We are a consumer brand, and our robots are built for us under contract. Next we want a battery toy for children from eight up and for hobbyists: a four-wheeled rover that turns itself into a walking robot figure and back, with nobody touching it and nothing left over. It is driven and programmed from a phone or a computer. Users should also be able to teach it poses by moving its limbs by hand with the power off. As a figure it walks, points, waves and gets up off the floor by itself. As a rover it has working lamps and steers like a car. It answers simple spoken commands and plays sounds.

It is used indoors and dry, on hard floors and short carpet. It charges from the 12 V, 2 A adapter that we already supply (5.5 x 2.1 mm plug) and takes data through a Micro USB B cable.

| Subject | Target or limit |
|---|---|
| Volume | 20,000 a year |
| Factory cost | 240 dollars at most |
| Rover, length x width x height | 320 x 220 x 145 mm at most, for our carton |
| Standing height | 300 mm at least |
| Mass | 1.7 kg at most |
| Speed on a level floor | 0.3 m/s at least |
| Ramp | 5° |
| Door strips and cables to cross | 5 mm high |
| Turning radius, to the middle of the rear axle | 0.7 m at most |
| Mixed play on one charge | 1 h |
| Teaching | limbs can be moved by hand, power off |
| Stop | a button cuts power to all drives, even if the firmware hangs |
| Toy safety | EN 71-1 and EN IEC 62115 |

# The design

**What the two forms ask for**

Walking needs five joints in each leg: hip roll, hip pitch, knee, ankle pitch and ankle roll. Pointing and pushing up from the floor need five in each arm. With two driven wheels that makes 22 servos, so servos are the largest item in cost and mass. I size for 1.48 kg, or 14.5 N. The hard cases are standing on one leg, squatting and rising from the floor.

**Folding a figure into a car**

| Question | Chosen | Loses, and why |
|---|---|---|
| Posture as a rover | on its chest, knees folded 150°, soles as rear deck: 287 mm long | legs stretched back: 64 + 139 + 62 + 70 + 30 = 365 mm, over 320 |
| Steering | the arms' roll servos turn the front wheels | differential drive with fixed front wheels: scrub takes 7.3 N x 0.8 x 0.188 m = 1.1 N m, the stalled rear wheels give 4.7 N x 0.18 m = 0.85; separate steering servos: 24 instead of 22 |
| Moving the nose | pegs on the shoulders push it | a 23rd servo |
| Joint gearing | spur gears | worms lock, so no teaching by hand |
| 14 large servos | own design | bought ones, at an assumed 10 dollars each, take 140 of the 240 |

The cab is the robot's backpack. The nose covers the head and swings down 115° to become the chest. Front wheels sit on the shoulders and rear wheels on the shins, 16 mm from the knee. The wheelbase is 188 mm and the tyres are 64 mm.

**Steering with the arms**

A 15 mm crank on each arm's fork pulls a drag link to the wheel's knuckle. Swinging the arm 20° turns the wheel 19.5° one way and 14.6° the other, which suits inner and outer wheel and gives a radius of 0.62 m. The crank passes dead centre as the arm lifts, so the wheel never turns beyond 24°.

**The joint servo**

It measures 35 x 18.4 x 27 mm. A 12 mm motor gives 7 mN m at stall. Four stages make 263:1, so 1.84 N m before losses; I count on 1.2 at peak, 0.4 lasting, and 60 rpm. The last wheel then carries 1.2 N m / 7.2 mm = 167 N on teeth 2.9 mm wide of module 0.4, about 400 MPa at the root. That rules out plastic gears. The output runs in two ball bearings 16.7 mm apart. In most joints an idler bush opposite the horn holds the link at both ends. The shoulder's hub runs in an acetal bush instead.

| Axis | Sizing case | N m | Lasting / peak |
|---|---|---|---|
| Hip roll | one leg, 14.5 N x 28 mm | 0.41 | 0.4 / 1.2 |
| Hip pitch | all weight at the shoulder line, two legs: 7.3 N x 113 mm | 0.82 | 0.4 / 1.2 |
| Knee | squat, thigh level: 7.3 N x 62 mm | 0.45 | 0.4 / 1.2 |
| Ankle pitch | one foot on the toe pad's front edge: 14.5 N x 73 mm | 1.06 | 0.4 / 1.2 |
| Ankle roll | one foot on the pad's side edge: 14.5 N x 23 mm | 0.33 | 0.4 / 1.2 |
| Shoulder pitch | fists carry half the weight: 3.6 N x 155 mm | 0.56 | 0.4 / 1.2 |
| Shoulder roll | the same push sideways, x 125 mm | 0.45 | 0.4 / 1.2 |
| Twist, elbow | 3.6 N x 69 mm | 0.25 | 0.13 / 0.4 |
| Wrist | 3.6 N x 28 mm | 0.10 | 0.13 / 0.4 |
| Wheel | 5° ramp: 14.5 N x (0.087 + 0.05) x 32 mm / 2 | 0.03 | 0.05 / 0.15 |

Peak covers every case listed, the ankle's pitch with little to spare. Deep squats and one-legged poses can be passed through but not held.

**Skeleton and skin**

In torso and legs, brackets carry the load from servo to servo. The arms' shells hold their small servos themselves, and each shoulder's shell passes the pitch torque through its hub. At stall, an arm of the hip bracket's web, 20 x 1.5 mm, sees 3 x 1200 / (20 x 1.5²) = 80 MPa in torsion. That is too much for ABS and fine for 5052-H32, which yields in shear near 110. At 1 mm it would be 180.

| Pieces | Material | Process and what it asks |
|---|---|---|
| 19 brackets, 12 shapes | aluminium 5052-H32, 1.5 mm | stamped; 1.5 mm bend radius, threads in drawn collars |
| Shells, fists, rims, grille, stop button | ABS | injection moulded; walls about 1.6 mm, draft |
| Windscreen, lenses | PC | injection moulded |
| Servo cases, wheel carriers, knuckles, drag links | PA6-GF30 | injection moulded |
| Idler and nose bushes | acetal | injection moulded |
| Gears, output shaft | 16MnCr5 | metal injection moulded, case-hardened; output seats ground |
| Horns | sintered steel | pressed, drilled, tapped |
| Kingpins; stub axles | 23MnB4; C10C | cold headed |
| Tyres; sole pads | natural rubber | moulded; die cut |
| Boards | FR4 | assembled by reflow |

280,000 servos a year pay for gear and case moulds.

**Bought parts**

The main ones are the motors, six micro servos, two wheel servos, bearings, pins, O-rings, screws, plugs, loudspeaker, microphone and charging socket. The pack is 7.4 V, 2000 mAh, for 15 A and 35 A briefly. All servos stalled take about 31 A.

**Leads across the joints**

Each limb is one three-core chain carrying supply, ground and data, behind its own 8 A fuse. Leads cross the joints in slack loops, and keyed plugs part them between servos. On the main board, sockets are alike only where their pins are, so a swapped plug does no harm.

**Assembly and service**

Hip and chest servos go on the torso frame, then the legs. Pack, belly, main board, head and cab follow. The cab's leads have a turn of slack, so it is plugged while lying beside the torso. Then come the nose with its bushes, the shoulders with arms and front wheels, the feet and the rear wheels. Changing the pack reverses much of this and is a workshop job.

**Check against the brief**

| Target | Verdict |
|---|---|
| 20,000 a year | met: moulded, stamped and sintered pieces suit it |
| Cost | not costed; own servos, shared steering and the undriven nose serve it, but parts, moulds and labour must be priced against 240 dollars |
| Rover size | met: 287 x 198 x 130 mm of 320 x 220 x 145 |
| Standing height | met: 339 mm, to the fenders, for 300 |
| Mass | met: 1.48 of 1.7 kg |
| Speed | met by calculation: 0.44 m/s unloaded, about 0.40 rolling, for 0.3 |
| 5° ramp | met by calculation: 0.03 of 0.05 N m |
| 5 mm strips | to be tested; 7.7 mm is free under the thigh covers, and lifting the front wheels takes 7.3 N x 17 / 27 x 32 mm / 2 = 0.07 of 0.15 N m, if the rear tyres grip |
| Turning radius | met: 0.62 of 0.7 m |
| 1 h of play | to be tested; it allows 2 A on average, and all servos at lasting torque take 10.5 A; the average in play must be worked out |
| Teaching by hand | to be tested; no worms or brakes, but the servo supply feeds the angle sensors, so firmware must switch off only the motor bridges |
| Stop button | open: a press opens the servo supply without the controller, and holding it for 3 s switches everything off, but the main board needs a latch to keep the supply open after a short press |
| Adapter, USB | adapter met: 5.5 x 2.1 mm jack for 12 V, 2 A; the port board's Micro USB B socket isn't in the model yet |
| Toy safety | to be tested; fuses and the joint servos' current and heat limits serve it, but the knees can trap a finger: their gaps or closing torque must be settled |
| Phone control | open: the main board needs a radio, not in the model yet |
| Lamps, sounds | met: five lamps, one loudspeaker |
| Spoken commands, walking, changing form, short carpet | to be tested, once firmware and gait are worked out |

The stop button stands 3.4 mm out through a hole in the windscreen, within reach in both forms: a finger caught in a folding knee can't wait for a windscreen to be lifted. It is a red cap, 9 mm across, that slides in a tube on the cockpit's floor and presses its switch on the port board. A flange under the floor keeps it in, and a fork on the flange straddles a screw boss, so that the cap can't turn. The hole leaves 1 mm all round, so the windscreen still swings open over the cap. The cap lies below the line from the roof lamps to the windscreen's foot, so a flat floor doesn't press it when the robot lies on its back.

Weak spots:
- No joint has a slip clutch, so a fall or a forced limb loads the gears. This stays open: the shock on their teeth must be calculated, and may call for a clutch.
- Nothing is sealed.
- Some leads show between cab and fenders.
- Rising from the floor leaves the centre of mass an estimated 22 mm inside the toe pads' front edge, which is still to be tested.

design.py (build123d, millimetres) builds the pieces and their assembly, and ends with product, the parts list, where each made piece names the folder of its shop programs. Part 1 of 4:

FILE: design.py
"""A 22-servo biped that lies down on its chest and folds its knees to become a four-wheeled rover."""

from collections import namedtuple
from functools import cache
from math import acos, atan2, cos, degrees, pi, radians, sin, tan

from build123d import *


# x to the right, y to the rear, z up; the origin lies on the floor under the front axle.
# Pieces of one side are drawn for +x, which is the robot's left.

X, Y, Z = Vector(1, 0, 0), Vector(0, 1, 0), Vector(0, 0, 1)
WALL = 1.6  # shells
DRAFT = 1  # degrees
SHEET = 1.5  # aluminium brackets
BEND = 1.5  # their inside radius
COLLAR = 0.7  # drawn round their tapped holes
SEAT = 2  # plastic under the head of a screw that goes into them
M2, M2_CLEAR, M2_SUNK, PILOT = 2, 2.3, 3.8, 1.6  # tapped hole, clearance hole, countersink, hole for a thread-forming screw
SUNK_CONE, SUNK_TIP = (M2_SUNK - M2) / 2, -3.7  # of a countersunk screw, under the face
PRESS, PIN_PRESS = 0.04, 0.015  # interference of a press fit, and of a thin pin

# Axes
TYRE_D, TYRE_W, TRACK = 64, 18, 180
AXLE_Z = TYRE_D / 2
SHOULDER_Y, SHOULDER_Z = 26, 51  # shoulders and nose turn about this line
CHEST_X = 17.75  # middle of each chest servo
ARM_X, ROLL_Y, TWIST_Y, ELBOW_Y, WRIST_Y, FIST_END = 67, 56, 72, 112, 153, 180
HIP_X, HIP_ROLL_Y, HIP_Z, HIP_CROSS, HIP_FLEX = 28, 108, 33, 31, 110  # the hips bend this far, to bring the weight over the toes
THIGH, SHIN, WHEEL_ON_SHIN, ANKLE_DROP = 62, 70, 16, 9
THIGH_DIP, SHIN_RISE = 10.5, 40  # degrees from level, as a rover
KNEE_FOLD = 180 - SHIN_RISE + THIGH_DIP
THIGH_WAY = Vector(0, cos(radians(THIGH_DIP)), -sin(radians(THIGH_DIP)))
SHIN_WAY = Vector(0, -cos(radians(SHIN_RISE)), sin(radians(SHIN_RISE)))
SHOULDER = Vector(0, SHOULDER_Y, SHOULDER_Z)
HIP = Vector(0, HIP_ROLL_Y + HIP_CROSS, HIP_Z)
KNEE = HIP + THIGH_WAY * THIGH
ANKLE = KNEE + SHIN_WAY * SHIN
REAR_AXLE = KNEE + SHIN_WAY * WHEEL_ON_SHIN
NOSE_SWING, SHOULDER_FREE, SCREEN_SWING = 115, 280, 83  # degrees
PEG_PLAY, STEER = 5, 20  # degrees that the arms rise before they move the nose, and that they swing each way to steer
ARM_SPLAY, ELBOW_BEND = 8, 16  # degrees, as a rover: the elbows stand out, so that the arms can swing both ways

# Joint servo, about its output axis z, with its tail toward +x
SERVO_NOSE, SERVO_TAIL, SERVO_W, SERVO_H = 10, 25, 18.4, 27
SERVO_TOP = SERVO_H / 2
HORN_FACE = 17  # horn and idler faces, from the middle
CASE_WALL, CASE_DRAFT, CASE_CORNER = 1.2, 0.6, 2.6
CASE_ROOM = [(-8.8, 2), (-3.5, 8), (18.1, 8), (23.8, 2.3)]  # half of the room; the screws stand in the corners
CASE_SCREWS = [(-7.4, 6.6), (-7.4, -6.6)]
TAIL_SCREWS = [(22.4, 6.6), (22.4, -6.6)]  # these two also hold the servo in its bracket
DECK, TOWER = 3.9, 14.2  # floor of the gear room; top of the bearing tower, 0.6 under the tips of the horn's screws
CASE_FLOOR = CASE_WALL - SERVO_TOP
SERVO_BOARD_Z, SERVO_BOARD_T = -11.1, 0.8
LEAD_X, LEAD_Z, LEAD_PADS, LEAD_PITCH = 7.5, -8.8, 3.4, 1.9  # where the leads leave on both sides; their rows of pads, from the middle
LEAD_WAY, LEAD_GRIP = 7.8, 2.8  # case and base pinch the sleeves of the leads in a notch of this size
KEY_X, KEY, KEY_H = 17, 3.6, 1.2  # a square key on lid and base runs to the end of a slot in the bracket
LEAD_IN = 0.3
MOTOR_D, MOTOR_L, MOTOR_TAGS = 12, 13, 8
FINE, COARSE = 0.3, 0.4  # modules
MOTOR_TEETH, FIRST_TEETH, SECOND_TEETH, THIRD_TEETH, OUTPUT_TEETH = 8, (43, 11), (49, 16), (44, 9), 36  # (wheel, pinion): 263 to 1
SHIFT, BACKLASH = 0.35, 0.05  # pinions are shifted out and wheels in
PIN_X = COARSE * (OUTPUT_TEETH + THIRD_TEETH[1]) / 2
MOTOR_X = PIN_X + FINE * (FIRST_TEETH[0] + MOTOR_TEETH) / 2
PIN_D, PIN_L = 1.5, 14
PIN_Z, PIN_CAP = TOWER - 0.2 - PIN_L, TOWER + 0.5  # the pin stands in blind holes of case and lid
FIRST_Z, SECOND_Z, THIRD_Z, OUTPUT_Z = (4.1, 5.3, 7), (5.6, 6.8, 8.9), (7.1, 8.7, 12.2), (9, 11.9)  # faces of wheel and pinion
TOP_BEARING, LOW_BEARING, BEARING_FLANGE = (6, 10, 2.5), (2.5, 7, 2.5), (11.2, 0.6)  # MF106 and 692X: bore, outside, width
TOP_BEARING_Z, LOW_BEARING_Z = 12.2, -4.5
SHAFT_PLAY = 0.2  # the lower bearing locates the output shaft, which has this much room under the upper one
LOW_SHOULDER, TOP_SHOULDER = LOW_BEARING_Z + LOW_BEARING[2], TOP_BEARING_Z - SHAFT_PLAY
JOURNAL_D = 3  # the second gear runs on the output shaft
HORN_SPLINE, SPLINE_PLAY = (12, 5.9, 4.9), 0.03  # teeth, tip and root; the horn slides on, and the middle screw clamps it
MAGNET_D, MAGNET_H, MAGNET_Z = 6, 2, -8.3
HORN_D, HORN_T, HORN_PCD = 17, 2, 13
IDLER_D, IDLER_SEAT, IDLER_RIM = 5, 0.9, 0.9

# Micro servos of the arms and wheels, bought
MICRO_NOSE, MICRO_TAIL, MICRO_W, MICRO_H, MICRO_FACE, MICRO_DISC, MICRO_PCD = 6, 18, 12, 22, 14, 13, 8
MICRO_SOCKET_X, MICRO_SOCKET = 14.5, (3.8, 3, 6.6)  # one in each side
WHEEL_SERVO_EARS, WHEEL_SERVO_EAR_T, WHEEL_SERVO_TOP = (-19.2, 8.6), 2.5, 13.8
WHEEL_SPLINE, WHEEL_SPLINE_L = (21, 4.8, 4.2), 2.8  # the 21-tooth 4.8 mm spline of micro servos

# Brackets
YOKE, CHANNEL, SHIN_WEB = 30, 13.75, 14.5  # from a servo's axis to the outside of the web: behind its tail, beside it, and in the shin
FLANGE, TOE = 10, SHEET + BEND  # half a flange's width; where its bend ends
GRIP = SERVO_TOP + 0.05  # the flanges stand 0.1 wider than the servo, until the screws draw them in
YOKE_HOLES, ROLL_FORK, THIGH_WEB = 6, 14.75, 25.5  # the thigh's web begins where it clears the hip
ANKLE_WEB, ANKLE_HEEL, FOOT_WEB, FOOT_PLATE = 16.5, 16.5, 15.5, 10.5  # from the axes to the webs, and to the flange behind the ankle; half the plate under the heel
FRAME_Z, FRAME_HALF, FRAME_SIDE = SHOULDER_Z - YOKE - SHEET, 32.3, 33.8
BULKHEAD_Y = HIP_ROLL_Y - YOKE
BELLY_SCREWS = [(x, y) for x in (-28.8, 28.8) for y in (48, 62)]  # beside the pack
STANDOFFS, STANDOFF_L = [(x, y) for x in (-29.3, 29.3) for y in (41, 69.5)], 32  # the pack has room to swell under the main board's pins
CAB_SCREWS = [(55, 57), (68, 57)]  # y, z
WHEEL_LEAD, WHEEL_LEAD_D, HOUSING_PEG, HOUSING_PEG_D = 18, 8, (24, 4.4), 3  # the hole lets the wheel servo's plug through
THIGH_SCREWS, SHIN_SCREWS, HOUSING_SCREW = [(THIGH / 2, -8.5), (THIGH / 2, 8.5)], [(12, 0), (30, 0)], (11.5, 4.4)
FOOT_SCREWS = [(-6.5, -58), (6.5, -58), (-6.5, 4), (18, 4)]  # outward and toward the toe, from the roll servo: over heel pad and toe pad

# Torso, cab and head
TORSO_HALF, TORSO_FRONT, TORSO_REAR, BELLY_Z = 37, 12, 76, 14.4
PELVIS_HALF, PELVIS_END, SPEAKER_Y, SPEAKER_D = 16.5, 110.5, 94, 28
SHELL_DRAFT = 0.6
HUB_D, HUB_BORE = 19, 19.4  # shoulder hubs
NECK, HEAD_Z = 5, SHOULDER_Z  # half the neck
HELMET = [(0, -20), (6, -19), (11, -15.5), (13.8, -10), (14.5, -4), (13.5, 2), (10.5, 7), (7, 9.5)]  # radius, y
SCREEN_FOOT, SCREEN_HEAD, SCREEN_HALF = (-8, 94.6), (50, 118.5), (32.8, 28.6)  # y, z of its ends, and their half widths
ROOF_Z, CAB_REAR, CAB_LEAN = 118.2, 96, [(36.7, 79.6), (30.5, 117)]  # x, z of two points on the cab's side
CAB_PANEL, CAB_VENTS, CAB_VENT_Z = [(-3.5, 91), (17, 99.5), (17, 88), (10.5, 81.4), (6, 81.4)], (54, 57.6, 61.2, 64.8), (91, 101)  # y, z
SCREEN_HINGE, SCREEN_RIB, MIC_Y = (53.5, 115), 22.5, 24
HINGE_BORE, HINGE_CORD, HINGE_RING, HINGE_LUG = PIN_D + 0.2, 1.5, 1.42, 2  # from the rib to the friction ring, which is squeezed by 23%, and to the lug
DASH_Z, COCKPIT = 97, (24.5, 10, 50.5)  # half width, front and rear
PORT_Z, PORT_SCREWS, BUTTON, USB, JACK = 89, [(-4, 35), (20, 32)], (2, 42), (15, 42), (-15, 24)
LAMP, LAMP_PITCH, LAMP_Y, LAMP_Z, LENS_DEPTH, POD_DEPTH, LAMP_BOARD = 11, 17.3, 56, 124.5, 4, 7, 7
LAMP_PADS, LAMP_PAD_PITCH = (0, -2), 3.2
PIPE_D, PIPE_PATH, PIPE_PEGS = 6.2, [(15, 78), (51, 115.4), (80, 115.4), (93, 86)], [(33, 96.7), (68, 115.4)]  # y, z
POD_D, POD_X, POD_Y, POD_Z, POD_FLAT = 10, 45.2, (-18, 19), 75, 41.4  # the pod stands clear of nose and shoulder as they swing
PACK, PACK_Y, PACK_PAD = (52, 35, 25), 57.2, 1.5
MAIN_BOARD, MAIN_Z, BOARD_T = (32.6, 38, 93), FRAME_Z + SHEET + STANDOFF_L, 1.6  # half width, front, rear
SWITCH_H, STOP_D, STOP_FLANGE, STOP_GUIDE, STOP_TOP = 3.1, 9, (10.8, 1.5), 107, 118.6  # the stop button reaches out through the windscreen; z of the ends of its guide and itself
STOP_Z = PORT_Z + BOARD_T + SWITCH_H  # where it stands on its switch
BOARD_REST = (82, 92)  # y of the ledges on the pelvis that bear the main board between the legs' sockets
ARM_PLUG, LEG_PLUG, PACK_PLUG, HEAT_PLUG, SPEAKER_PLUG = (19.9, 43.8), (25.5, 88), (-7, 89), (3.6, 90.2), (7, 84.2)  # the last three lie underneath
JACK_PLUG, PORT_PLUG, MIC_PLUG, LAMP_PLUG, HEADLAMP_PLUG, PORT_LEAD = (-26, 52.6), (24, 57.4), (-10.4, 42.4), (18.6, 64), (25, 51.6), (8, 32)
LAMP_PLUG_PITCH = 7.1
PLUGS = {"Lead plug": (18, 8.4, 4.4, 3), "Branch plug": (12, 6.6, 3.8, 2.4), "Lamp plug": (9.4, 4.2, 3.4, 1.8)}  # length, width, height, way for the lead
SHOULDER_PLUG, TWIST_PLUG, HIP_PLUG, FOOT_PLUG, NOSE_PLUG = (44.5, 70, 72), (55, 62, 16), (41.5, 86, 19), (9, 194, 87), (24, 5, 46)
SHIN_PLUGS = (29, 9)  # from the knee, and from the middle of the shin
ARM_NOTCH, LEG_NOTCH, LAMP_NOTCH = (43, 65), (84, 63), (14, 67)  # in the cab's lower edge: y or x, and top

# Nose
NOSE_HALF, NOSE_RING, PEG_R, PEG_W = 40.4, 13.4, (14.2, 18.7), 3.8
NOSE_LUG_X, NOSE_HEEL = 45.6, 225  # how far the lug for the peg stands out; the angle of the edge that stops the open nose
NOSE_PAD, BUSH_D, BUSH_KEY = 0.8, 21.4, 3  # the side thickens from the fin to the bush, which is keyed into the torso
NOSE_CORD, NOSE_RING_AT, NOSE_BORE = 1.5, 1.7, 23.8  # the friction ring, from the torso's side, is squeezed by a fifth
BUSH_NECK, BUSH_END = 2.7, NOSE_HALF + NOSE_PAD + 1 - TORSO_HALF  # from the torso's side
HOOD_REAR, BROW, LIP, CHIN = (32.8, -8.5, 94.4), (18.6, -57, 77.2), (22.9, -64, 67.7), (21.8, -60, 57.1)  # corners of the facets
HOOD_SHOULDER, HOOD_CORNER, LIP_END = (30.8, -48, 80.4), (35.8, -8.5, 92.8), (37, -61.8, 61.8)
NOSE_SIDE = [(41.1, -40, 47), (34.9, -48, 80.3), (35.8, -8, 93)]
NOSE_EDGE = [(-8.5, 92.6), (14, 69.5)]  # y, z of its rear edge, which shuts against the cab
NOSE_PANEL, PANEL_DEPTH = [(-37, 81.4), (-10, 89.6), (-2, 81.4)], 0.4  # y, z
CHEEK_TOP, CHEEK_LEAN = (-53, 59), 31.4
FIN = [(-60.6, 59.3), (-53, 48), (-42, 19.5)]  # y, z of its front edge
HEADLAMP, HEADLAMP_LED = [(23.5, 75.6), (29.4, 76.9), (32, 75), (33.2, 67.4)], (29.3, 73.6)  # x, z
LEAD_COMB = (31.7, -38, 60)  # grips the headlamp's lead
VENT_X, VENT_W, VENT_TOP, VENT_PITCH, VENT_BARS = 30.3, 3.6, 9.4, 2.8, 10  # measured down the cheek
GRILLE_TOP, GRILLE_LOW, GRILLE_HALF, GRILLE_PROUD, GRILLE_SLATS, GRILLE_BOSS = -0.2, 43.4, (24, 16.2), 5.5, 9, (25, 1.4, 5.2)
GRILLE_SCREWS, GRILLE_PEG = [(16, 8.4), (11.5, 31.8)], 3.9

# Shoulder
SHOULDER_WALL, SHOULDER_FRONT, SHOULDER_REAR, SHOULDER_LOW = ARM_X - CHANNEL - WALL, 13.6, 44, 20.6
FENDER_TOP, FENDER_IN, FENDER_OUT, FENDER_FRONT, FENDER_REAR = 75.5, (55.2, 53.9), (72.2, 87.9), -38, 68
FENDER_SEAMS = (-18.2, 40)  # y
FENDER_SCREWS = [(64, 8), (64, 28)]
TUBE_X, TUBE_FLOOR = 59.5, 8.6
TUBES = [(48, -28.5, 15.4, 12.2), (34.3, -15, 13.6, 10.6), (21.8, -3.5, 13.4, 10.4)]  # z, y of the mouth, outside, bore
TUBE_SCREWS = (48, 32.5)  # z
KINGPIN_X, KINGPIN_D, KINGPIN_Z, STEER_ARM_X = 85, 2, 18.6, 73.2  # z of the pin's head; x of the link's pivot
CARRIER_SCREWS, CARRIER_BEND, CARRIER_TOP, CLIP = [(60, 20.5), (68, 20.5)], (72.5, 9), 48, (1.5, 4, 0.4)  # the clip: groove, outside, thickness
KINGPIN_PLAY = 0.3  # from the carrier up to the clip's groove
CRANK_R, CRANK_ANGLE = 15, 65  # the crank on the arm's fork, and its degrees inward from the arm
LINK_SPACER, LINK_BAR, LINK_EYE, LINK_LOW = (2.1, 3, 6), (3.6, 2.7), 5.6, 23.5
AXLE_D, AXLE_X, WASHER = 4, (81.8, 96.2), (2.2, 5, 0.3)
RIM_D, TYRE_STRETCH, TREAD_BLOCKS, TREAD_DEPTH = 47, 0.022, 40, 1

# Foot
SOLE_Z, HEEL_Y, TOE_Y, FOOT_HALF, FOOT_RIM, HEEL_RIM, TOE_TOP = 95.6, 110, 223, 27.4, 82, 69, 63.8
TAB_END, TAB_LONG, TAB_LOW, HEEL_NOTCH = 70.2, 11, 87.8, 71.6
FOOT_SERVO_Y, ANKLE_ROLL_Z = ANKLE.Y + YOKE + HORN_FACE, ANKLE.Z + ANKLE_DROP
HEEL_PIVOT_Y = ANKLE.Y - ANKLE_HEEL - SHEET - 0.2 - IDLER_SEAT  # inner face of the tab that carries the ankle's second bearing
TOE_SCREWS, PAD, PAD_CORNER, PAD_Y = [(-14, 216), (14, 216)], (46, 34, 1.5), 3, (131, 202.5)


# ---------------------------------------------------------------- features that many pieces share


def both(half):
    """The whole of an outline that is symmetric about its first axis."""
    return [*half, *((u, -v, *radius) for u, v, *radius in reversed(half) if v)]


def about(half):
    """The whole of an outline that is symmetric about its second axis."""
    return [*half, *((-u, v, *radius) for u, v, *radius in reversed(half) if u)]


def outline(points, radius=0, inset=0):
    """A polygon as a sketch, drawn in by inset and with rounded corners; a point's third value is its own radius."""
    area = sum(a[0] * b[1] - a[1] * b[0] for a, b in zip(points, [*points[1:], points[0]]))
    with BuildSketch() as sketch:
        Polygon(*[point[:2] for point in (points if area > 0 else points[::-1])], align=None)
        for u, v, own in (point for point in points if len(point) == 3):
            fillet(sketch.vertices().sort_by_distance((u, v, 0))[0], own)
        if inset:
            offset(amount=-inset, kind=Kind.INTERSECTION)
        if radius:
            fillet(sketch.vertices(), radius)
    return sketch.sketch


def rectangle(u0, u1, v0, v1):
    return [(u0, v0), (u1, v0), (u1, v1), (u0, v1)]


def square(half, radius):
    return outline(rectangle(-half, half, -half, half), radius)


def prism(sketch, start, end, plane=Plane.XY, draft=0):
    """A sketch or outline extruded between two heights over a plane; with draft it narrows toward the end."""
    face = (plane.offset(start) * (outline(sketch) if isinstance(sketch, list) else sketch)).face()
    way = plane.z_dir * (end - start)
    if not draft:
        return Solid.extrude(face, way)
    solid = Solid.extrude(face, way)
    sides = [side for side in solid.faces() if abs(side.normal_at().dot(plane.z_dir)) < 0.5]
    return solid.draft(sides, Plane(plane.offset(start).origin, z_dir=way), draft)


def side_view(sketch, x0, x1, draft=0):
    """An outline in (y, z), extruded along x."""
    return prism(sketch, x0, x1, Plane.YZ, draft)


def front_view(sketch, y0, y1, draft=0):
    """An outline in (x, z), extruded along y."""
    return prism(sketch, -y0, -y1, Plane.XZ, draft)


def block(x0, x1, y0, y1, z0, z1):
    return Solid.make_box(x1 - x0, y1 - y0, z1 - z0, Plane((x0, y0, z0)))


def post(at, way, d, length, draft=0):
    """A round boss, pin or hole of diameter d at its root; with draft it narrows along its way."""
    root = Plane(at, z_dir=way)
    if draft:
        return Solid.make_cone(d / 2, d / 2 - length * tan(radians(draft)), length, root)
    return Solid.make_cylinder(d / 2, length, root)


def turned(profile):
    """A solid of revolution about z from its (radius, z) profile."""
    with BuildPart() as part:
        revolve(Plane.XZ * outline(profile), Axis.Z)
    return part.part


def lead_in(at, way, d):
    """The chamfer at the mouth of a hole that runs along way."""
    return post(at, way, d + 2 * LEAD_IN, LEAD_IN + 0.1, 45)


def bar(a, b, width):
    """A sketch with round ends, from one point to another."""
    a, b = Vector(a), Vector(b)
    with BuildSketch() as sketch:
        with Locations((a + b) / 2):
            SlotCenterToCenter((b - a).length, width, degrees(atan2(b.Y - a.Y, b.X - a.X)))
    return sketch.sketch


def pin_end(at, way, d, length):
    """A short locating peg with a chamfered tip."""
    return seat(at, way) * turned([(0, 0), (d / 2, 0), (d / 2, length - LEAD_IN), (d / 2 - LEAD_IN, length), (0, length)])


def serration(count, tip, root, play=0):
    """The outline of a spline, with a tooth on +x; play makes it the hole for one."""
    corners = ((root, -0.38), (tip, -0.12), (tip, 0.12), (root, 0.38))
    return [((d + play) / 2 * cos(2 * pi * (k + part) / count), (d + play) / 2 * sin(2 * pi * (k + part) / count)) for k in range(count) for d, part in corners]


def cut(*tools):
    add(list(tools), mode=Mode.SUBTRACT)


def seat(at, way, x=None):
    """The place of a piece whose z points along way."""
    return Plane(at, x_dir=x, z_dir=way).location


def facet(a, b, c, inside):
    """The plane through three corners, facing away from a point inside."""
    a, b, c = Vector(a), Vector(b), Vector(c)
    normal = (b - a).cross(c - a).normalized()
    return Plane(a, z_dir=normal if normal.dot(a - Vector(inside)) > 0 else -normal)


def across(a, b, inside):
    """The facet that runs along x through two corners given as (y, z)."""
    return facet((0, *a), (0, *b), (1, *a), inside)


def along(a, b, inside):
    """The facet that runs along y through two corners given as (x, z)."""
    return facet((a[0], 0, a[1]), (b[0], 0, b[1]), (a[0], 1, a[1]), inside)


def faceted(stock, facets, inset=0):
    """The stock trimmed by each facet, moved in by inset."""
    for plane in facets:
        stock = stock.split(plane.offset(-inset), keep=Keep.BOTTOM)
    return stock


def flipped(plane):
    """The same facet on the other side."""
    return Plane(sided(plane.origin, -1), z_dir=sided(plane.z_dir, -1))


def sided(point, side):
    point = Vector(point)
    return Vector(side * point.X, point.Y, point.Z)


def meet(plane, point, way):
    """Where the line through point along way meets the plane."""
    point = Vector(point)
    return point + way * ((plane.origin - point).dot(plane.z_dir) / way.dot(plane.z_dir))


def on_facet(plane, points, view=Plane.XZ):
    """An outline seen square to view (as (x, z) from the front, if none is named), in the facet's own coordinates."""
    return [tuple(plane.to_local_coords(meet(plane, view.from_local_coords(point), view.z_dir)))[:2] for point in points]


def recess(plane, points, depth, slope=45, view=Plane.XZ):
    """A shallow panel sunk into a facet, with bevelled edges."""
    return prism(outline(on_facet(plane, points, view), inset=-0.2 * tan(radians(slope))), 0.2, -depth, plane, slope)


def side_panel(plane, points, depth):
    """A panel sunk along x into a side facet, from its outline in (y, z)."""
    return side_view(outline(points, 0.5), 45, 25, SHELL_DRAFT).split(plane.offset(-depth), keep=Keep.TOP)


def rivets(plane, points, d, view=Plane.XZ):
    """Moulded heads on a facet."""
    return [post(plane.from_local_coords((*at, -0.1)), plane.z_dir, d, 0.45, 45) for at in on_facet(plane, points, view)]


def other_hand(part):
    return part.mirror(Plane.YZ)


def bore(at, way, length, diameter=M2_CLEAR):
    """A long cored hole, tapered for its pin; diameter is its narrow end."""
    return post(at, way, diameter + 2 * length * tan(radians(SHELL_DRAFT)), length, SHELL_DRAFT)


def pilot(at, way, depth):
    """A cored hole for a thread-forming screw."""
    return post(at, way, PILOT + 0.05, depth, SHELL_DRAFT)


def head_pocket(seat_at, way, length):
    """The room for a screw's head and driver, from its seat outward along way, with the clearance hole under it."""
    return bore(Vector(seat_at) + way * length, -way, length, 4.4) + post(seat_at, -way, M2_CLEAR, 3)


def pillar(tip, way, length, diameter=4.4):
    """A screw boss with the given diameter at its tip, which grows from there along way to the wall."""
    return bore(Vector(tip) + way * length, -way, length, diameter)


# ---------------------------------------------------------------- joint servo


def teeth(count, module, shift, half_pitch=False):
    """An involute spur gear of 20 degrees as a sketch, with a tooth or a gap on +x."""
    pitch, pressure = module * count / 2, radians(20)
    base, root, tip = pitch * cos(pressure), pitch + module * (shift - 1.25), pitch + module * (shift + (0.85 if count < 12 else 1))
    involute = lambda angle: tan(angle) - angle
    half = lambda r: (module * (pi / 2 + 2 * shift * tan(pressure)) - BACKLASH / 2) / (2 * pitch) + involute(pressure) - involute(acos(min(base / r, 1)))
    at = lambda r, angle: Vector(r * cos(angle), r * sin(angle))
    radii, edges = (root, (max(root, base) + tip) / 2, tip), []
    for k in range(count):
        middle = 2 * pi * (k + half_pitch / 2) / count
        up, down = [at(r, middle - half(r)) for r in radii], [at(r, middle + half(r)) for r in radii[::-1]]
        edges += [Edge.make_three_point_arc(*up), Edge.make_line(up[-1], down[0]), Edge.make_three_point_arc(*down)]
        edges.append(Edge.make_line(down[-1], at(root, middle + 2 * pi / count - half(root))))
    return Face(Wire(edges))


def case_outline():
    return outline(rectangle(-SERVO_NOSE, SERVO_TAIL, -SERVO_W / 2, SERVO_W / 2), CASE_CORNER)


def case_lip(start, end):
    """The rim by which one part of the case centres the next."""
    return prism(outline(both(CASE_ROOM), inset=0.06), start, end) - prism(outline(both(CASE_ROOM), inset=0.9), start, end)


def case_key(way):
    return prism(square(KEY / 2, 0.6), way * SERVO_TOP, way * (SERVO_TOP + KEY_H), draft=2).translate((KEY_X, 0, 0))


def make_servo_lid():
    (_, bearing_d, _), (flange_d, flange_t), under = TOP_BEARING, BEARING_FLANGE, SERVO_TOP - CASE_WALL
    with BuildPart() as lid:
        add(prism(case_outline(), DECK, SERVO_TOP, draft=CASE_DRAFT))
        chamfer(lid.faces().sort_by(Axis.Z)[-1].edges(), 0.4)  # leads it in between the flanges
        cut(prism(both(CASE_ROOM), DECK, under, draft=CASE_DRAFT))
        add([post((0, 0, SERVO_TOP), Z, bearing_d + 3.2, TOWER - SERVO_TOP), prism(both([(0, 2), (PIN_X + 2, 2, 1.9)]), SERVO_TOP, TOWER), case_key(1)])
        add(post((PIN_X, 0, TOWER), Z, PIN_D + 1.2, PIN_CAP - TOWER))
        cut(post((0, 0, TOP_BEARING_Z), Z, flange_d + 0.2, flange_t), post((0, 0, TOP_BEARING_Z), Z, bearing_d - PRESS, 4), lead_in((0, 0, TOP_BEARING_Z + flange_t), Z, bearing_d - 0.2))
        cut(post((PIN_X, 0, PIN_Z), Z, PIN_D + 0.04, PIN_L + 0.1), lead_in((PIN_X, 0, under), Z, PIN_D))
        cut(*[bore((*at, DECK), Z, 8.4, PILOT - 0.1) for at in CASE_SCREWS], *[bore((*at, DECK), Z, SERVO_TOP - DECK, 2.15) for at in TAIL_SCREWS])
    return lid.part


def lead_ways():
    return [prism(rectangle(LEAD_X - LEAD_WAY / 2, LEAD_X + LEAD_WAY / 2, side * 7, side * 10), CASE_FLOOR, LEAD_Z + LEAD_GRIP / 2, draft=4) for side in (1, -1)]


def make_servo_case():
    """The lower bearing sits deep in a ribbed tower, 17 from the upper one."""
    bearing_d, under, foot = LOW_BEARING[1], DECK - CASE_WALL, LOW_BEARING_Z - 0.9
    with BuildPart() as case:
        add(prism(case_outline(), CASE_FLOOR, DECK, draft=CASE_DRAFT))
        cut(prism(both(CASE_ROOM), CASE_FLOOR, under, draft=CASE_DRAFT))
        add(case_lip(DECK, DECK + 0.8))
        add([pillar((0, 0, foot), Z, under - foot, bearing_d + 2.6), post((PIN_X, 0, under), -Z, 3.4, under - PIN_Z + 0.9)])
        add([prism(rib, under, LOW_BEARING_Z, draft=CASE_DRAFT) for rib in (rectangle(-9.2, -4, -0.5, 0.5), rectangle(1, 2.2, -8.3, 8.3))])
        add(block(PIN_X + 1, 24, -8.2, 8.2, under - 2.2, under) & prism(outline(both(CASE_ROOM), inset=-0.2), 0, under))  # motor seat
        cut(post((MOTOR_X, 0, under), -Z, MOTOR_D + 0.06, 4), post((MOTOR_X, 0, under), Z, 4.1, CASE_WALL))
        add([prism(rectangle(1, 2.2, side * 7, side * 8.3), under, SERVO_BOARD_Z + SERVO_BOARD_T, draft=CASE_DRAFT) for side in (1, -1)])  # hold the board down
        cut(*lead_ways())
        r = (bearing_d - PRESS) / 2
        cut(turned([(0, foot), (r - 0.6, foot), (r - 0.6, LOW_BEARING_Z), (r, LOW_BEARING_Z), (r, LOW_SHOULDER), (r + 0.15, LOW_SHOULDER + 0.5), (r + 0.25, DECK), (0, DECK)]))
        cut(post((PIN_X, 0, PIN_Z), Z, PIN_D - PIN_PRESS, PIN_L), lead_in((PIN_X, 0, DECK), -Z, PIN_D - 0.1))
        cut(*[bore((*at, CASE_FLOOR), Z, DECK - CASE_FLOOR, 2.15) for at in CASE_SCREWS + TAIL_SCREWS])
    return case.part


def make_servo_base():
    tongue, boss_end = LEAD_WAY / 2 - 0.1, 0.2 - HORN_FACE
    with BuildPart() as base:
        add(prism(case_outline(), CASE_FLOOR, -SERVO_TOP))
        chamfer(base.faces().sort_by(Axis.Z)[0].edges(), 0.4)  # leads it in between the flanges
        add([case_lip(CASE_FLOOR, SERVO_BOARD_Z), case_key(-1)])
        add([prism(rectangle(LEAD_X - tongue, LEAD_X + tongue, side * 7.8, side * 9.1), CASE_FLOOR, LEAD_Z - LEAD_GRIP / 2, draft=4) for side in (1, -1)])  # tongues in the lead ways
        add([turned([(0, -SERVO_TOP), (4, -SERVO_TOP), (3.85, boss_end + 0.4), (3.45, boss_end), (0, boss_end)]), post((0, 0, CASE_FLOOR), Z, 4, 1)])  # carries the idler bush
        cut(post((0, 0, boss_end), Z, IDLER_D, IDLER_SEAT), post((0, 0, -HORN_FACE), Z, PILOT, 6))
        cut(*[post((*at, -SERVO_TOP), Z, M2_CLEAR, CASE_WALL) for at in CASE_SCREWS + TAIL_SCREWS])
    return base.part


def compound_gear(counts, faces, pinion_module, shaft, half_pitch=False):
    """A wheel with the next stage's pinion on top of it."""
    (wheel, pinion), (low, step, high) = counts, faces
    with BuildPart() as gear:
        add([prism(teeth(wheel, FINE, -SHIFT, half_pitch), low, step), prism(teeth(pinion, pinion_module, SHIFT), step, high)])
        Hole(shaft / 2 + 0.04)
    return gear.part


def make_first_gear():
    return compound_gear(FIRST_TEETH, FIRST_Z, FINE, PIN_D)


def make_second_gear():
    with BuildPart() as gear:
        add(compound_gear(SECOND_TEETH, SECOND_Z, FINE, JOURNAL_D))
        add(post((0, 0, SECOND_Z[0]), -Z, 4.4, SECOND_Z[0] - LOW_SHOULDER - 0.1, 0.3))  # hub that stands on the lower bearing
        Hole(JOURNAL_D / 2 + 0.05)
    return gear.part


def make_third_gear():
    return compound_gear(THIRD_TEETH, THIRD_Z, COARSE, PIN_D, half_pitch=True)


def spline_shaft(spline, start, end):
    """A spline with a chamfer at its end."""
    r = spline[1] / 2 + 0.1
    return prism(serration(*spline), start, end) & turned([(0, start), (r, start), (r, end - LEAD_IN - 0.1), (r - LEAD_IN - 0.1, end), (0, end)])


def make_output_gear():
    top_r, low_r, shoulder = TOP_BEARING[0] / 2, LOW_BEARING[0] / 2, HORN_FACE - HORN_T
    with BuildPart() as gear:
        add(prism(teeth(OUTPUT_TEETH, COARSE, -SHIFT), *OUTPUT_Z))
        add(
            turned(
                [(0, MAGNET_Z), (low_r - LEAD_IN, MAGNET_Z), (low_r, MAGNET_Z + LEAD_IN), (low_r, LOW_SHOULDER), (JOURNAL_D / 2, LOW_SHOULDER), (JOURNAL_D / 2, OUTPUT_Z[0])]
                + [(top_r + 0.4, OUTPUT_Z[0]), (top_r + 0.4, TOP_SHOULDER), (top_r, TOP_SHOULDER), (top_r, shoulder), (0, shoulder)]
            )
        )
        add(spline_shaft(HORN_SPLINE, shoulder, HORN_FACE - 0.1))
        cut(post((0, 0, HORN_FACE), -Z, M2, 6))
    return gear.part


def horn_holes(pcd=HORN_PCD):
    return [(pcd / 2, 0), (-pcd / 2, 0)]


def horn_bore():
    return outline(serration(*HORN_SPLINE, SPLINE_PLAY))


def horn_blank():
    r = HORN_D / 2
    return turned([(0, HORN_FACE - HORN_T), (r, HORN_FACE - HORN_T), (r, HORN_FACE - LEAD_IN), (r - 0.15, HORN_FACE - LEAD_IN), (r - 0.65, HORN_FACE), (0, HORN_FACE)])


def make_horn():
    with BuildPart() as horn:
        add(horn_blank())
        cut(prism(horn_bore(), 0, HORN_FACE))
        cut(*[post((*at, 0), Z, M2, HORN_FACE) for at in horn_holes()])
    return horn.part


def make_idler_bush():
    """Goes through the bracket into the seat on the servo's base; z = 0 is the bracket's outer face."""
    foot = -SHEET - 0.2 - IDLER_SEAT
    with BuildPart() as bush:
        add(turned([(1.1, foot), (IDLER_D / 2 - 0.33, foot), (IDLER_D / 2 - 0.03, foot + 0.3), (IDLER_D / 2 - 0.03, 0.2), (4, 0.2), (4, 0.2 + IDLER_RIM), (1.1, 0.2 + IDLER_RIM)]))
    return bush.part


def board_outline():
    return outline(both(CASE_ROOM), inset=0.25)


def make_servo_board():
    with BuildPart() as board:
        add(prism(board_outline(), 0, SERVO_BOARD_T))
    return board.part


def make_servo_motor():
    top = DECK - CASE_WALL
    with BuildPart() as motor:
        add([post((0, 0, top), -Z, MOTOR_D, MOTOR_L), post((0, 0, top), Z, 4, 0.8)])
        chamfer(motor.edges().filter_by(GeomType.CIRCLE).group_by(SortBy.RADIUS)[-1], 0.3)
        cut(post((0, 0, top + 1), -Z, 1.06, 6))
    return motor.part


def make_motor_pinion():
    with BuildPart() as rotor:
        add(prism(teeth(MOTOR_TEETH, FINE, SHIFT, True), DECK - 0.1, FIRST_Z[1] + 0.3))
        add(post((0, 0, DECK), -Z, 1, 6))
    return rotor.part


def make_ring(inside, outside, width):
    with BuildPart() as ring:
        Cylinder(outside / 2, width, align=(Align.CENTER, Align.CENTER, Align.MIN))
        Hole(inside / 2)
    return ring.part


def make_bearing_rings(inside, outside, width, rim=None):
    race = inside + 0.3 * (outside - inside)
    with BuildPart() as outer:
        add(make_ring(race + 0.06, outside, width))
        if rim:
            add(make_ring(race + 0.06, *rim))
    return make_ring(inside, race, width), outer.part


def make_dowel(d, length):
    with BuildPart() as dowel:
        Cylinder(d / 2, length, align=(Align.CENTER, Align.CENTER, Align.MIN))
        chamfer(dowel.edges().filter_by(GeomType.CIRCLE), d / 10)
    return dowel.part


def make_screw(length, forming=False):
    """A 2 mm pan head screw with a cross recess: ISO 7045, or thread-forming for plastics."""
    r, high, tip = (1.9, 1.66, (0.2, 1.6)) if forming else (2, 1.6, (0.75, 0.24))
    with BuildPart() as screw:
        add(turned([(0, -length), (tip[0], -length), (1, tip[1] - length), (1, 0), (r, 0), (r, 0.8), (1.25, high), (0, high)]))
        with Locations((0, 0, high)):
            Box(2, 0.5, 1.6, mode=Mode.SUBTRACT)
            Box(0.5, 2, 1.6, mode=Mode.SUBTRACT)
    return screw.part


def make_sunk_screw():
    """ISO 7046 M2 x 4; z = 0 is the rim of its countersink."""
    with BuildPart() as screw:
        add(turned([(0, SUNK_TIP), (0.75, SUNK_TIP), (1, SUNK_TIP + 0.24), (1, -SUNK_CONE), (M2_SUNK / 2, 0), (M2_SUNK / 2, SUNK_TIP + 4), (0, SUNK_TIP + 4)]))
        with Locations((0, 0, SUNK_TIP + 4)):
            Box(1.9, 0.5, 1.4, mode=Mode.SUBTRACT)
            Box(0.5, 1.9, 1.4, mode=Mode.SUBTRACT)
    return screw.part


# ---------------------------------------------------------------- aluminium brackets
# A bracket is a web on z = 0 with its holes, and flanges. A flange leaves the web toward +x, -x, +y or -y, with its inner face at gap;
# its outline and holes are given along the bend and up from the web's far face. Tapped holes have a drawn collar.


def tap(u, v, side=1):
    """A tapped hole, with its collar inside the bracket (1) or outside (-1)."""
    return u, v, M2, side


def sunk(u, v, side=-1):
    """A clearance hole, countersunk inside the bracket (1) or outside (-1)."""
    return u, v, M2_CLEAR, side


def form(at, way, d):
    """Draws the collar of a tapped hole, or sinks the cone of a clearance hole, on the face that looks along way."""
    if d == M2:
        add(post(at, way, M2 + SHEET, COLLAR) - post(at, way, M2, COLLAR))
    else:
        cut(post(at, -way, M2_SUNK, SUNK_CONE, 45))


def flange(way, gap, points, holes, down=False):
    return {"way": way, "gap": gap, "outline": points, "holes": holes, "down": down}


def folded(web, holes, flanges):
    with BuildPart() as bracket:
        add(prism(web, 0, SHEET))
        for x, y, d, *sides in holes:
            cut(post((x, y, 0), Z, d, SHEET))
            for side in sides:
                form((x, y, SHEET * (side > 0)), Z * side, d)
        for leg in flanges:
            way, up, foot = leg["way"], -Z if leg["down"] else Z, Z * (SHEET * leg["down"])
            run = X if way.Y else Y
            start, end = leg["outline"][0][0], leg["outline"][-1][0]
            face = Plane(foot + way * (leg["gap"] + SHEET / 2), x_dir=run, z_dir=run.cross(up))
            wall = prism(leg["outline"], -SHEET / 2, SHEET / 2, face)
            add(wall - [post(face.from_local_coords((s, h, -SHEET)), face.z_dir, d, 2 * SHEET) for s, h, d, *_ in leg["holes"]])
            for s, h, d, side in (hole for hole in leg["holes"] if len(hole) == 4):
                form(face.from_local_coords((s, h, 0)) - way * (side * SHEET / 2), -way * side, d)
            centre = foot + way * (leg["gap"] - BEND) + up * TOE + run * start
            section = Face(Wire.make_polygon([centre + way * r + run * s for r, s in ((BEND, 0), (TOE, 0), (TOE, end - start), (BEND, end - start))]))
            add(Solid.revolve(section, 90, Axis(centre, up.cross(way))))
    return bracket.part


HORN_ROW = (-HORN_PCD / 2, 0, HORN_PCD / 2)


def horn_side(s, h, side=-1):
    """Holes of a flange that is screwed to a horn; the two countersunk screws centre and clock it."""
    return [sunk(s + step, h, side) if step else (s, h, M2_CLEAR) for step in HORN_ROW]


def idler_side(s, h):
    return [(s, h, IDLER_D + 0.05)]


def fork(ways, height, down=False):
    """Two round-ended flanges that take a servo's horn and idler at the given height."""
    points = [(-FLANGE, TOE), (-FLANGE, height + FLANGE, FLANGE - 0.5), (FLANGE, height + FLANGE, FLANGE - 0.5), (FLANGE, TOE)]
    return [flange(way, HORN_FACE, points, holes(0, height), down) for way, holes in zip(ways, (horn_side, idler_side))]


def grip(points, spots):
    """Two flanges that take servos between them: the long screws pass the first and are tapped into the second."""
    return [flange(Y, GRIP, points, [(*spot, M2_CLEAR) for spot in spots]), flange(-Y, GRIP, points, [tap(*spot, -1) for spot in spots])]


TAIL_SPOTS = [(y, YOKE - x) for x, y in TAIL_SCREWS]
GRIP_WEB, FORK_WEB, YOKE_TOP = GRIP - BEND, HORN_FACE - BEND, 16.5
GRIP_START, GRIP_END, GRIP_SIDE = 12.5, SERVO_TAIL + 0.2, 9.8  # what a flange covers of a servo that goes in sideways
CHANNEL_TOP, GRIP_FACE = CHANNEL + GRIP_SIDE, GRIP + SHEET


def side_spots(web=CHANNEL):
    return [(x, web + y) for x, y in TAIL_SCREWS]


def key_slot(s, h, top):
    """The corners of a flared slot in a flange's top edge, which stops a servo's key at (s, h)."""
    half = KEY / 2 + 0.05
    return [(s - half - 0.5, top), (s - half, top - 1), (s - half, h - half, 0.4), (s + half, h - half, 0.4), (s + half, top - 1), (s + half + 0.5, top)]


def side_grip(web):
    """The part of a flange's outline that lies on a servo's tail."""
    top = web + GRIP_SIDE
    return [(GRIP_START, top, 1), *key_slot(KEY_X, web, top), (GRIP_END, top, 1), (GRIP_END, TOE)]


def servo_yoke():
    points = [(-FLANGE, TOE), (-FLANGE, YOKE_TOP, 3), *key_slot(0, YOKE - KEY_X, YOKE_TOP), (FLANGE, YOKE_TOP, 3), (FLANGE, TOE)]
    return rectangle(-FLANGE, FLANGE, -GRIP_WEB, GRIP_WEB), [tap(0, y) for y in (-YOKE_HOLES, YOKE_HOLES)], grip(points, TAIL_SPOTS)


def lug(half, height):
    """The outline of a narrow flange, round about a hole at that height."""
    return [(-half, TOE), (-half, height + half, half - 0.3), (half, height + half, half - 0.3), (half, TOE)]


def ankle_yoke():
    """A box round the pitch servo, with x toward the toe. Its front takes the roll servo's horn, and its back the idler bush."""
    roll, low = ANKLE_WEB - ANKLE_DROP, ANKLE_WEB - 9.2
    sides = [(-13, TOE), (-13, low, 2), (GRIP_START, low, 2), *side_grip(ANKLE_WEB)]
    front = [(-FLANGE, TOE), (-FLANGE, roll + 5, 3), (FLANGE, roll + 5, 3), (FLANGE, TOE)]
    ends = [flange(X, YOKE - SHEET, front, horn_side(0, roll, 1)), flange(-X, ANKLE_HEEL, lug(4.3, roll), idler_side(0, roll))]
    return rectangle(BEND - ANKLE_HEEL, YOKE - TOE, -GRIP_WEB, GRIP_WEB), [], grip(sides, side_spots(ANKLE_WEB)) + ends


def hip_cross():
    arm = [(FORK_WEB, FLANGE), (FLANGE, FLANGE, 2), (FLANGE, FORK_WEB)]
    return both(arm + [(-u, v, *r) for u, v, *r in reversed(arm)]), [(0, 0, 6)], fork((X, -X), ROLL_FORK) + fork((-Y, Y), HIP_CROSS + SHEET - ROLL_FORK, down=True)


def thigh_channel():
    end, low = THIGH - GRIP_START, 4.2
    slots = key_slot(KEY_X, CHANNEL, CHANNEL_TOP) + key_slot(THIGH - KEY_X, CHANNEL, CHANNEL_TOP)
    points = [(THIGH_WEB, TOE), (THIGH_WEB, low, 0.75), (GRIP_START, low, 3), (GRIP_START, CHANNEL_TOP, 1), *slots, (end, CHANNEL_TOP, 1), (end, TOE)]
    spots = side_spots() + [(THIGH - s, h) for s, h in side_spots()]
    return rectangle(THIGH_WEB, end, -GRIP_WEB, GRIP_WEB), [(*at, M2_CLEAR) for at in THIGH_SCREWS], grip(points, spots)


def shin_channel(side):
    start, end, low, high, r = 2, 38, SHIN_WEB - FLANGE, SHIN_WEB + FLANGE, FLANGE - 0.5
    points = [(start, TOE), (start, low, 0.75), (-FLANGE, low, r), (-FLANGE, high, r), (SHIN + FLANGE, high, r), (SHIN + FLANGE, low, r), (end, low, 0.75), (end, TOE)]
    horns = [(axis, SHIN_WEB + step, *hole) for axis in (0, SHIN) for step, _, *hole in horn_side(0, 0)] + [tap(s, SHIN_WEB + h) for s, h in both([HOUSING_SCREW])]
    horns += [(WHEEL_LEAD, SHIN_WEB, WHEEL_LEAD_D), *((s, SHIN_WEB + h, HOUSING_PEG_D + 0.1) for s, h in both([HOUSING_PEG]))]
    flanges = [flange(-Y * side, HORN_FACE, points, horns), flange(Y * side, HORN_FACE, points, idler_side(0, SHIN_WEB) + idler_side(SHIN, SHIN_WEB))]
    return rectangle(start, end, -FORK_WEB, FORK_WEB), [tap(*at) for at in SHIN_SCREWS], flanges


def foot_bracket(side):
    """A plate from toe to heel, with x outward. It grips the roll servo, and its tab at the heel carries the joint's other end."""
    tab = FOOT_SERVO_Y - HEEL_PIVOT_Y
    web = [(-FOOT_PLATE, -GRIP_WEB, 2), (GRIP_END, -GRIP_WEB), (GRIP_END, GRIP_WEB), (FOOT_PLATE, GRIP_WEB), (FOOT_PLATE, tab - BEND, 2), (-FOOT_PLATE, tab - BEND, 2)]
    flanges = grip([(GRIP_START, TOE), *side_grip(FOOT_WEB)], side_spots(FOOT_WEB)) + [flange(Y * side, tab, lug(7, FOOT_WEB), [(0, FOOT_WEB, 2.1)])]
    return [(x, side * y, *radius) for x, y, *radius in web], [tap(x, -side * y) for x, y in FOOT_SCREWS], flanges

def shoulder_frame(side):
    """x runs to the rear from the shoulder axis and z outward. The wheel's carrier stands between the flanges, and the fender on the upper one."""
    web_x, roll, start = ARM_X - CHANNEL, ROLL_Y - SHOULDER_Y, -9
    end, spots = roll - GRIP_START, [(roll - s, h) for s, h in side_spots()]
    place = lambda x, y: (y - SHOULDER_Y, x - web_x)
    spots += [place(*at) for at in CARRIER_SCREWS]
    on_servo = [*key_slot(roll - KEY_X, CHANNEL, CHANNEL_TOP), (end, CHANNEL_TOP, 1), (end, TOE)]
    upper = [(start, TOE), (start, 6, 1), (-23, 6, 3), (-23, 16, 3), (0, CHANNEL_TOP, 3), *on_servo]
    lower = [(start, TOE), (start, 17.7, 2), (3, 17.7, 1), (5.4, CHANNEL_TOP, 2), *on_servo]  # cut back for the steered tyre
    flanges = [
        flange(Y * side, GRIP, upper, [(*spot, M2_CLEAR) for spot in spots] + [tap(*place(*at)) for at in FENDER_SCREWS]),
        flange(-Y * side, GRIP, lower, [tap(*spot, -1) for spot in spots]),
    ]
    return rectangle(start, end, -GRIP_WEB, GRIP_WEB), [(0, y, M2_CLEAR) for y in HORN_ROW], flanges


CRANK = (CRANK_R * sin(radians(CRANK_ANGLE)), TWIST_Y - ROLL_Y - CRANK_R * cos(radians(CRANK_ANGLE)))


def arm_fork():
    """The lower flange has a steering crank on each side, so that it serves both arms."""
    (s, h), height, (horn, bush) = CRANK, TWIST_Y - ROLL_Y, fork((Y, -Y), TWIST_Y - ROLL_Y)
    half = [(FLANGE, height + FLANGE, FLANGE - 0.5), (FLANGE, h + 6), (s + 3.1, h + 2, 2.5), (s + 3.1, h - 3.1, 2.8), (FLANGE, h - 3.1, 0.5), (FLANGE, TOE)]
    cranks = flange(-Y, HORN_FACE, [(-u, v, *r) for u, v, *r in reversed(half)] + half, bush["holes"] + [tap(-s, h), tap(s, h)])
    return rectangle(-FLANGE, FLANGE, -FORK_WEB, FORK_WEB), [(0, y, M2_CLEAR) for y, _ in horn_holes(MICRO_PCD)], [horn, cranks]


def torso_frame():
    edge, rear, top = FRAME_HALF, BULKHEAD_Y - SHEET - BEND, 62 - FRAME_Z
    side = [(47, TOE), (47, top - 12, 3), (51, top, 3), (72.5, top, 3), (72.5, top - 10, 3), (63, top - 18, 3), (63, TOE)]
    wall = [(-edge, TOE), (-edge, 25, 3), (edge, 25, 3), (edge, TOE)]
    holes = [(s * CHEST_X + x, SHOULDER_Y, M2_CLEAR) for s in (1, -1) for x in (-YOKE_HOLES, YOKE_HOLES)] + [tap(*at) for at in BELLY_SCREWS]
    holes += [tap(*at, -1) for at in STANDOFFS]
    flanges = [flange(X * s, FRAME_SIDE, side, [tap(y, z - FRAME_Z) for y, z in CAB_SCREWS]) for s in (1, -1)]
    flanges.append(flange(Y, BULKHEAD_Y - SHEET, wall, [sunk(s * HIP_X, HIP_Z - FRAME_Z + h, 1) for s in (1, -1) for h in (-YOKE_HOLES, YOKE_HOLES)]))  # flush toward the pack
    return about([(edge, 18, 3), (edge, rear)]), holes + [(0, 56, 14)], flanges


def make_servo_yoke():
    return folded(*servo_yoke())


def make_ankle_yoke():
    return folded(*ankle_yoke())


def make_hip_cross():
    return folded(*hip_cross())


def make_thigh_channel():
    return folded(*thigh_channel())


def make_left_shin_channel():
    return folded(*shin_channel(1))


def make_right_shin_channel():
    return folded(*shin_channel(-1))


def make_left_foot_bracket():
    return folded(*foot_bracket(1))


def make_right_foot_bracket():
    return folded(*foot_bracket(-1))


def make_left_shoulder_frame():
    return folded(*shoulder_frame(1))


def make_right_shoulder_frame():
    return folded(*shoulder_frame(-1))


def make_arm_fork():
    return folded(*arm_fork())


def make_torso_frame():
    return folded(*torso_frame())


# ---------------------------------------------------------------- nose

IN_NOSE = (10, -20, 60)
HOOD_FACE = across(HOOD_REAR[1:], BROW[1:], IN_NOSE)
BROW_FACE = across(BROW[1:], LIP[1:], IN_NOSE)
CHIN_FACE = across(LIP[1:], CHIN[1:], IN_NOSE)
LAMP_FACE = facet(BROW, LIP, LIP_END, IN_NOSE)
CHEEK = Plane((0, *CHEEK_TOP), x_dir=-X, z_dir=(0, -cos(radians(CHEEK_LEAN)), -sin(radians(CHEEK_LEAN))))  # its y runs down the cheek
FLANK = facet(*NOSE_SIDE, IN_NOSE)
NOSE_FACES = [HOOD_FACE, BROW_FACE, CHIN_FACE, LAMP_FACE, facet(HOOD_REAR, HOOD_SHOULDER, HOOD_CORNER, IN_NOSE), FLANK]
HEADLAMP_AT, *HEADLAMP_CORNERS = (meet(LAMP_FACE, (x, 0, z), Y) for x, z in (HEADLAMP_LED, *HEADLAMP))
LENS_PLANE = Plane(HEADLAMP_AT, x_dir=HEADLAMP_CORNERS[-1] - HEADLAMP_CORNERS[0], z_dir=LAMP_FACE.z_dir)
LENS_SKIRT = 2.8


def drafted_in_x(plane):
    """A facet that runs along x, leaned in toward the side so that the core draws out."""
    if abs(plane.z_dir.X) > 0.01:
        return plane
    return Plane(meet(plane, (NOSE_HALF / 2, plane.origin.Y, plane.origin.Z), plane.z_dir), z_dir=plane.z_dir + X * tan(radians(SHELL_DRAFT)))


def cheek_y(z):
    return CHEEK_TOP[0] + (CHEEK_TOP[1] - z) * tan(radians(CHEEK_LEAN))


def fin_face():
    """The fin's inner face: it thickens toward the lip and toward its root."""
    inner, root_z = NOSE_HALF - WALL, FIN[-1][1] + 3.7
    return facet((inner, *FIN[-1]), (inner - 1.7, *FIN[0]), (inner - 1.2, cheek_y(root_z), root_z), IN_NOSE)


def nose_room(wall):
    """What lies wall deep inside a nose half."""
    room = faceted(block(-20, NOSE_HALF - wall, -70, 45, 5, 100), map(drafted_in_x, NOSE_FACES), wall)
    under_chin = [drafted_in_x(plane) for plane in (Plane((0, 0, CHEEK_TOP[1] + 0.3), z_dir=-Z), CHEEK)]
    return room - faceted(block(-30, 50, -80, 0, 0, 70), [Plane(p.offset(-wall).origin, z_dir=-p.z_dir) for p in under_chin])


def peg_stop(angle, way=0):
    """The outer and inner end of an edge that faces the shoulder's peg from one way or the other, when that stands at the angle round its axis."""
    out = Vector(cos(radians(angle)), sin(radians(angle)))
    aside = Vector(-out.Y, out.X) * (way * (PEG_W / 2 - 0.1))
    return [tuple(Vector(SHOULDER_Y, SHOULDER_Z) + out * r + aside)[:2] for r in PEG_R[::-1]]


PEG_OPENS, PEG_SHUTS = 90 + PEG_PLAY, 450 - SHOULDER_FREE


def nose_lug():
    """A cored lug on the side. The peg opens the nose at one of its ends and, nearly a turn further back, shuts it at the other"""
    edges = [peg_stop(PEG_OPENS, 1), *(peg_stop(PEG_OPENS + (PEG_SHUTS - PEG_OPENS) * part) for part in (0.4, 0.6)), peg_stop(PEG_SHUTS, -1)]
    ring = [outer for outer, _ in edges] + [inner for _, inner in reversed(edges)]
    return side_view(ring, NOSE_HALF - 0.2, NOSE_LUG_X, SHELL_DRAFT) - side_view(outline(ring, inset=1.4), NOSE_LUG_X, NOSE_HALF + NOSE_PAD, SHELL_DRAFT)


def nose_profile():
    upper, lower = peg_stop(PEG_OPENS, 0.5), peg_stop(NOSE_HEEL)
    low = FIN[-1][1]
    with BuildSketch() as profile:
        add(outline([(-70, 100), (NOSE_EDGE[0][0] - 3, 100), *NOSE_EDGE, *upper, (SHOULDER_Y, SHOULDER_Z), *lower[::-1], (-26, low + 3.6), (-26, low), (-70, low)]))
        with Locations((SHOULDER_Y, SHOULDER_Z)):
            Circle(NOSE_RING)
    return profile.sketch


def on_cheek(points, start, end, draft=0):
    """An outline given as (x, distance down the cheek), between two heights over the cheek."""
    return prism([(-x, v) for x, v in points], start, end, CHEEK, draft)


def cheek_openings():
    """Its lower edge, the vents, and the holes for the grille's pegs."""
    side = NOSE_HALF - WALL - 0.2
    edge = on_cheek([(-1, 42), (18.6, 42), (22.1, 46.2), (side, 41.8), (side, 60), (-1, 60)], 1, -2.6)
    vents = [on_cheek(rectangle(VENT_X - VENT_W / 2, VENT_X + VENT_W / 2, v - 0.8, v + 0.8), 1, -2.6) for v in (VENT_TOP + k * VENT_PITCH for k in range(VENT_BARS))]
    return [edge, *vents, *(post(CHEEK.from_local_coords((-x, v, 1)), -CHEEK.z_dir, GRILLE_PEG + 0.2, 3.6) for x, v in GRILLE_SCREWS)]


def headlamp_outline(inset=0):
    return outline(on_facet(LENS_PLANE, HEADLAMP), 0.8 - inset / 3, inset)


def lens_seat(play=0):
    """Countersunk in the nose's wall, which lies between z = 0 and z = -WALL."""
    taper = Solid.make_loft([(Pos(0, 0, z) * headlamp_outline(inset + play)).wire() for z, inset in ((-WALL, 0.6), (0, -0.55))])
    return taper + prism(headlamp_outline(play - 0.55), 0, 0.3)


def lens_surround():
    """The shallow bevelled hollow in which the headlamp lies."""
    return LENS_PLANE.location * Solid.make_loft([(Pos(0, 0, z) * headlamp_outline(inset)).wire() for z, inset in ((-0.3, -0.75), (0.1, -1.65))])


def lead_comb():
    """A rib on the side wall, with a slot in its tip that narrows to less than a core"""
    x, y, z = LEAD_COMB
    rib = side_view(rectangle(y - 3, y + 3, z - 0.65, z + 0.65), NOSE_HALF - WALL - 0.6, x - 2.2, SHELL_DRAFT)
    return rib - side_view(rectangle(y - 0.45, y + 0.45, z - 2, z + 2), x - 2.2, x + 1, 2.5)


@cache
def make_left_nose():
    inner, chin_z, low = NOSE_HALF - WALL, CHEEK_TOP[1] + 0.3, FIN[-1][1]
    with BuildPart() as nose:
        add(faceted(block(0.05, NOSE_HALF, -70, 45, 5, 100), NOSE_FACES))
        cut(faceted(side_view([(-80, chin_z), (cheek_y(chin_z), chin_z), (cheek_y(0), 0), (-80, 0)], -1, 45), [fin_face()]))
        cut(side_view([(-80, chin_z), *FIN, (FIN[-1][0], 0), (-80, 0)], 30, 45), side_view([FIN[-1], (cheek_y(23.2), 23.2), (0, 23.2), (0, 0), (FIN[-1][0], 0)], inner - 1.8, 45))
        add(faceted(front_view([(0.05, 60), (0.05, CHIN[2]), (CHIN[0], CHIN[2]), (25.6, chin_z), (25.6, 60)], -70, CHEEK_TOP[0]), [CHIN_FACE, Plane((0, CHIN[1] + 1.2, CHIN[2]), z_dir=CHEEK.y_dir + CHEEK.z_dir * 0.03)]))  # chin
        scoop = [(-9, 99), (17.3, 99), (11.8, 86.5), (-9, 86.5)]
        add(prism(on_facet(HOOD_FACE, scoop), -0.1, 0.7, HOOD_FACE, 45) & block(0.05, 45, -70, 45, 5, 100))
        cut(recess(HOOD_FACE.offset(0.7), [(-9, 94), (10.7, 94), (8.7, 89.2), (-9, 89.2)], 1))
        cut(recess(HOOD_FACE, [(30, 97), (31.6, 97), (29, 80.7), (18.2, 78.2), (-9, 78.2), (-9, 78.7), (18, 78.7), (27.6, 81.1)], 0.3))  # groove round the hood panel
        cut(recess(BROW_FACE, [(-9, 75.5), (17.1, 75.5), (19.2, 70.7), (-9, 70.7)], 0.5))
        cut(recess(CHIN_FACE, [(-9, 62.2), (13.3, 62.2), (19.6, 55), (15.6, 55), (12, 59.2), (-9, 59.2)], 0.5))
        cut(side_panel(FLANK, NOSE_PANEL, PANEL_DEPTH), lens_surround())
        cut(nose_room(WALL))
        add(lead_comb())
        add(side_view([(-34, 23.6), (-22, 23.6), (45, 20), (45, 66), (4, 66), (-14, 50), (-37, 36)], inner + 0.4, NOSE_HALF + NOSE_PAD))
        add(side_view(nose_profile(), -1, 45), mode=Mode.INTERSECT)
        add(nose_lug())
        cut(*cheek_openings())
        cut(LENS_PLANE.location * lens_seat())
        cut(on_cheek(rectangle(VENT_X - 2.6, VENT_X + 2.6, VENT_TOP - 1.7, VENT_TOP + (VENT_BARS - 1) * VENT_PITCH + 1.7), 1, -0.3))
        add(post(SHOULDER + X * inner, -X, 2 * NOSE_RING - 0.1, inner - TORSO_HALF - 0.3, SHELL_DRAFT))  # lengthens the bore
        cut(post(SHOULDER, X, NOSE_BORE, 45), post(SHOULDER + X * (NOSE_HALF + NOSE_PAD), -X, NOSE_BORE + 0.8, 0.6, 45))
    return nose.part


def make_right_nose():
    return other_hand(make_left_nose())


def grille_outline(inset=0):
    (top, low), (x, v, d) = GRILLE_HALF, GRILLE_BOSS
    return outline(about([(top + 1, GRILLE_TOP), (top + 1.6, v + d / 4), (top - 2, 7.4), (low, GRILLE_LOW)]), inset=inset)
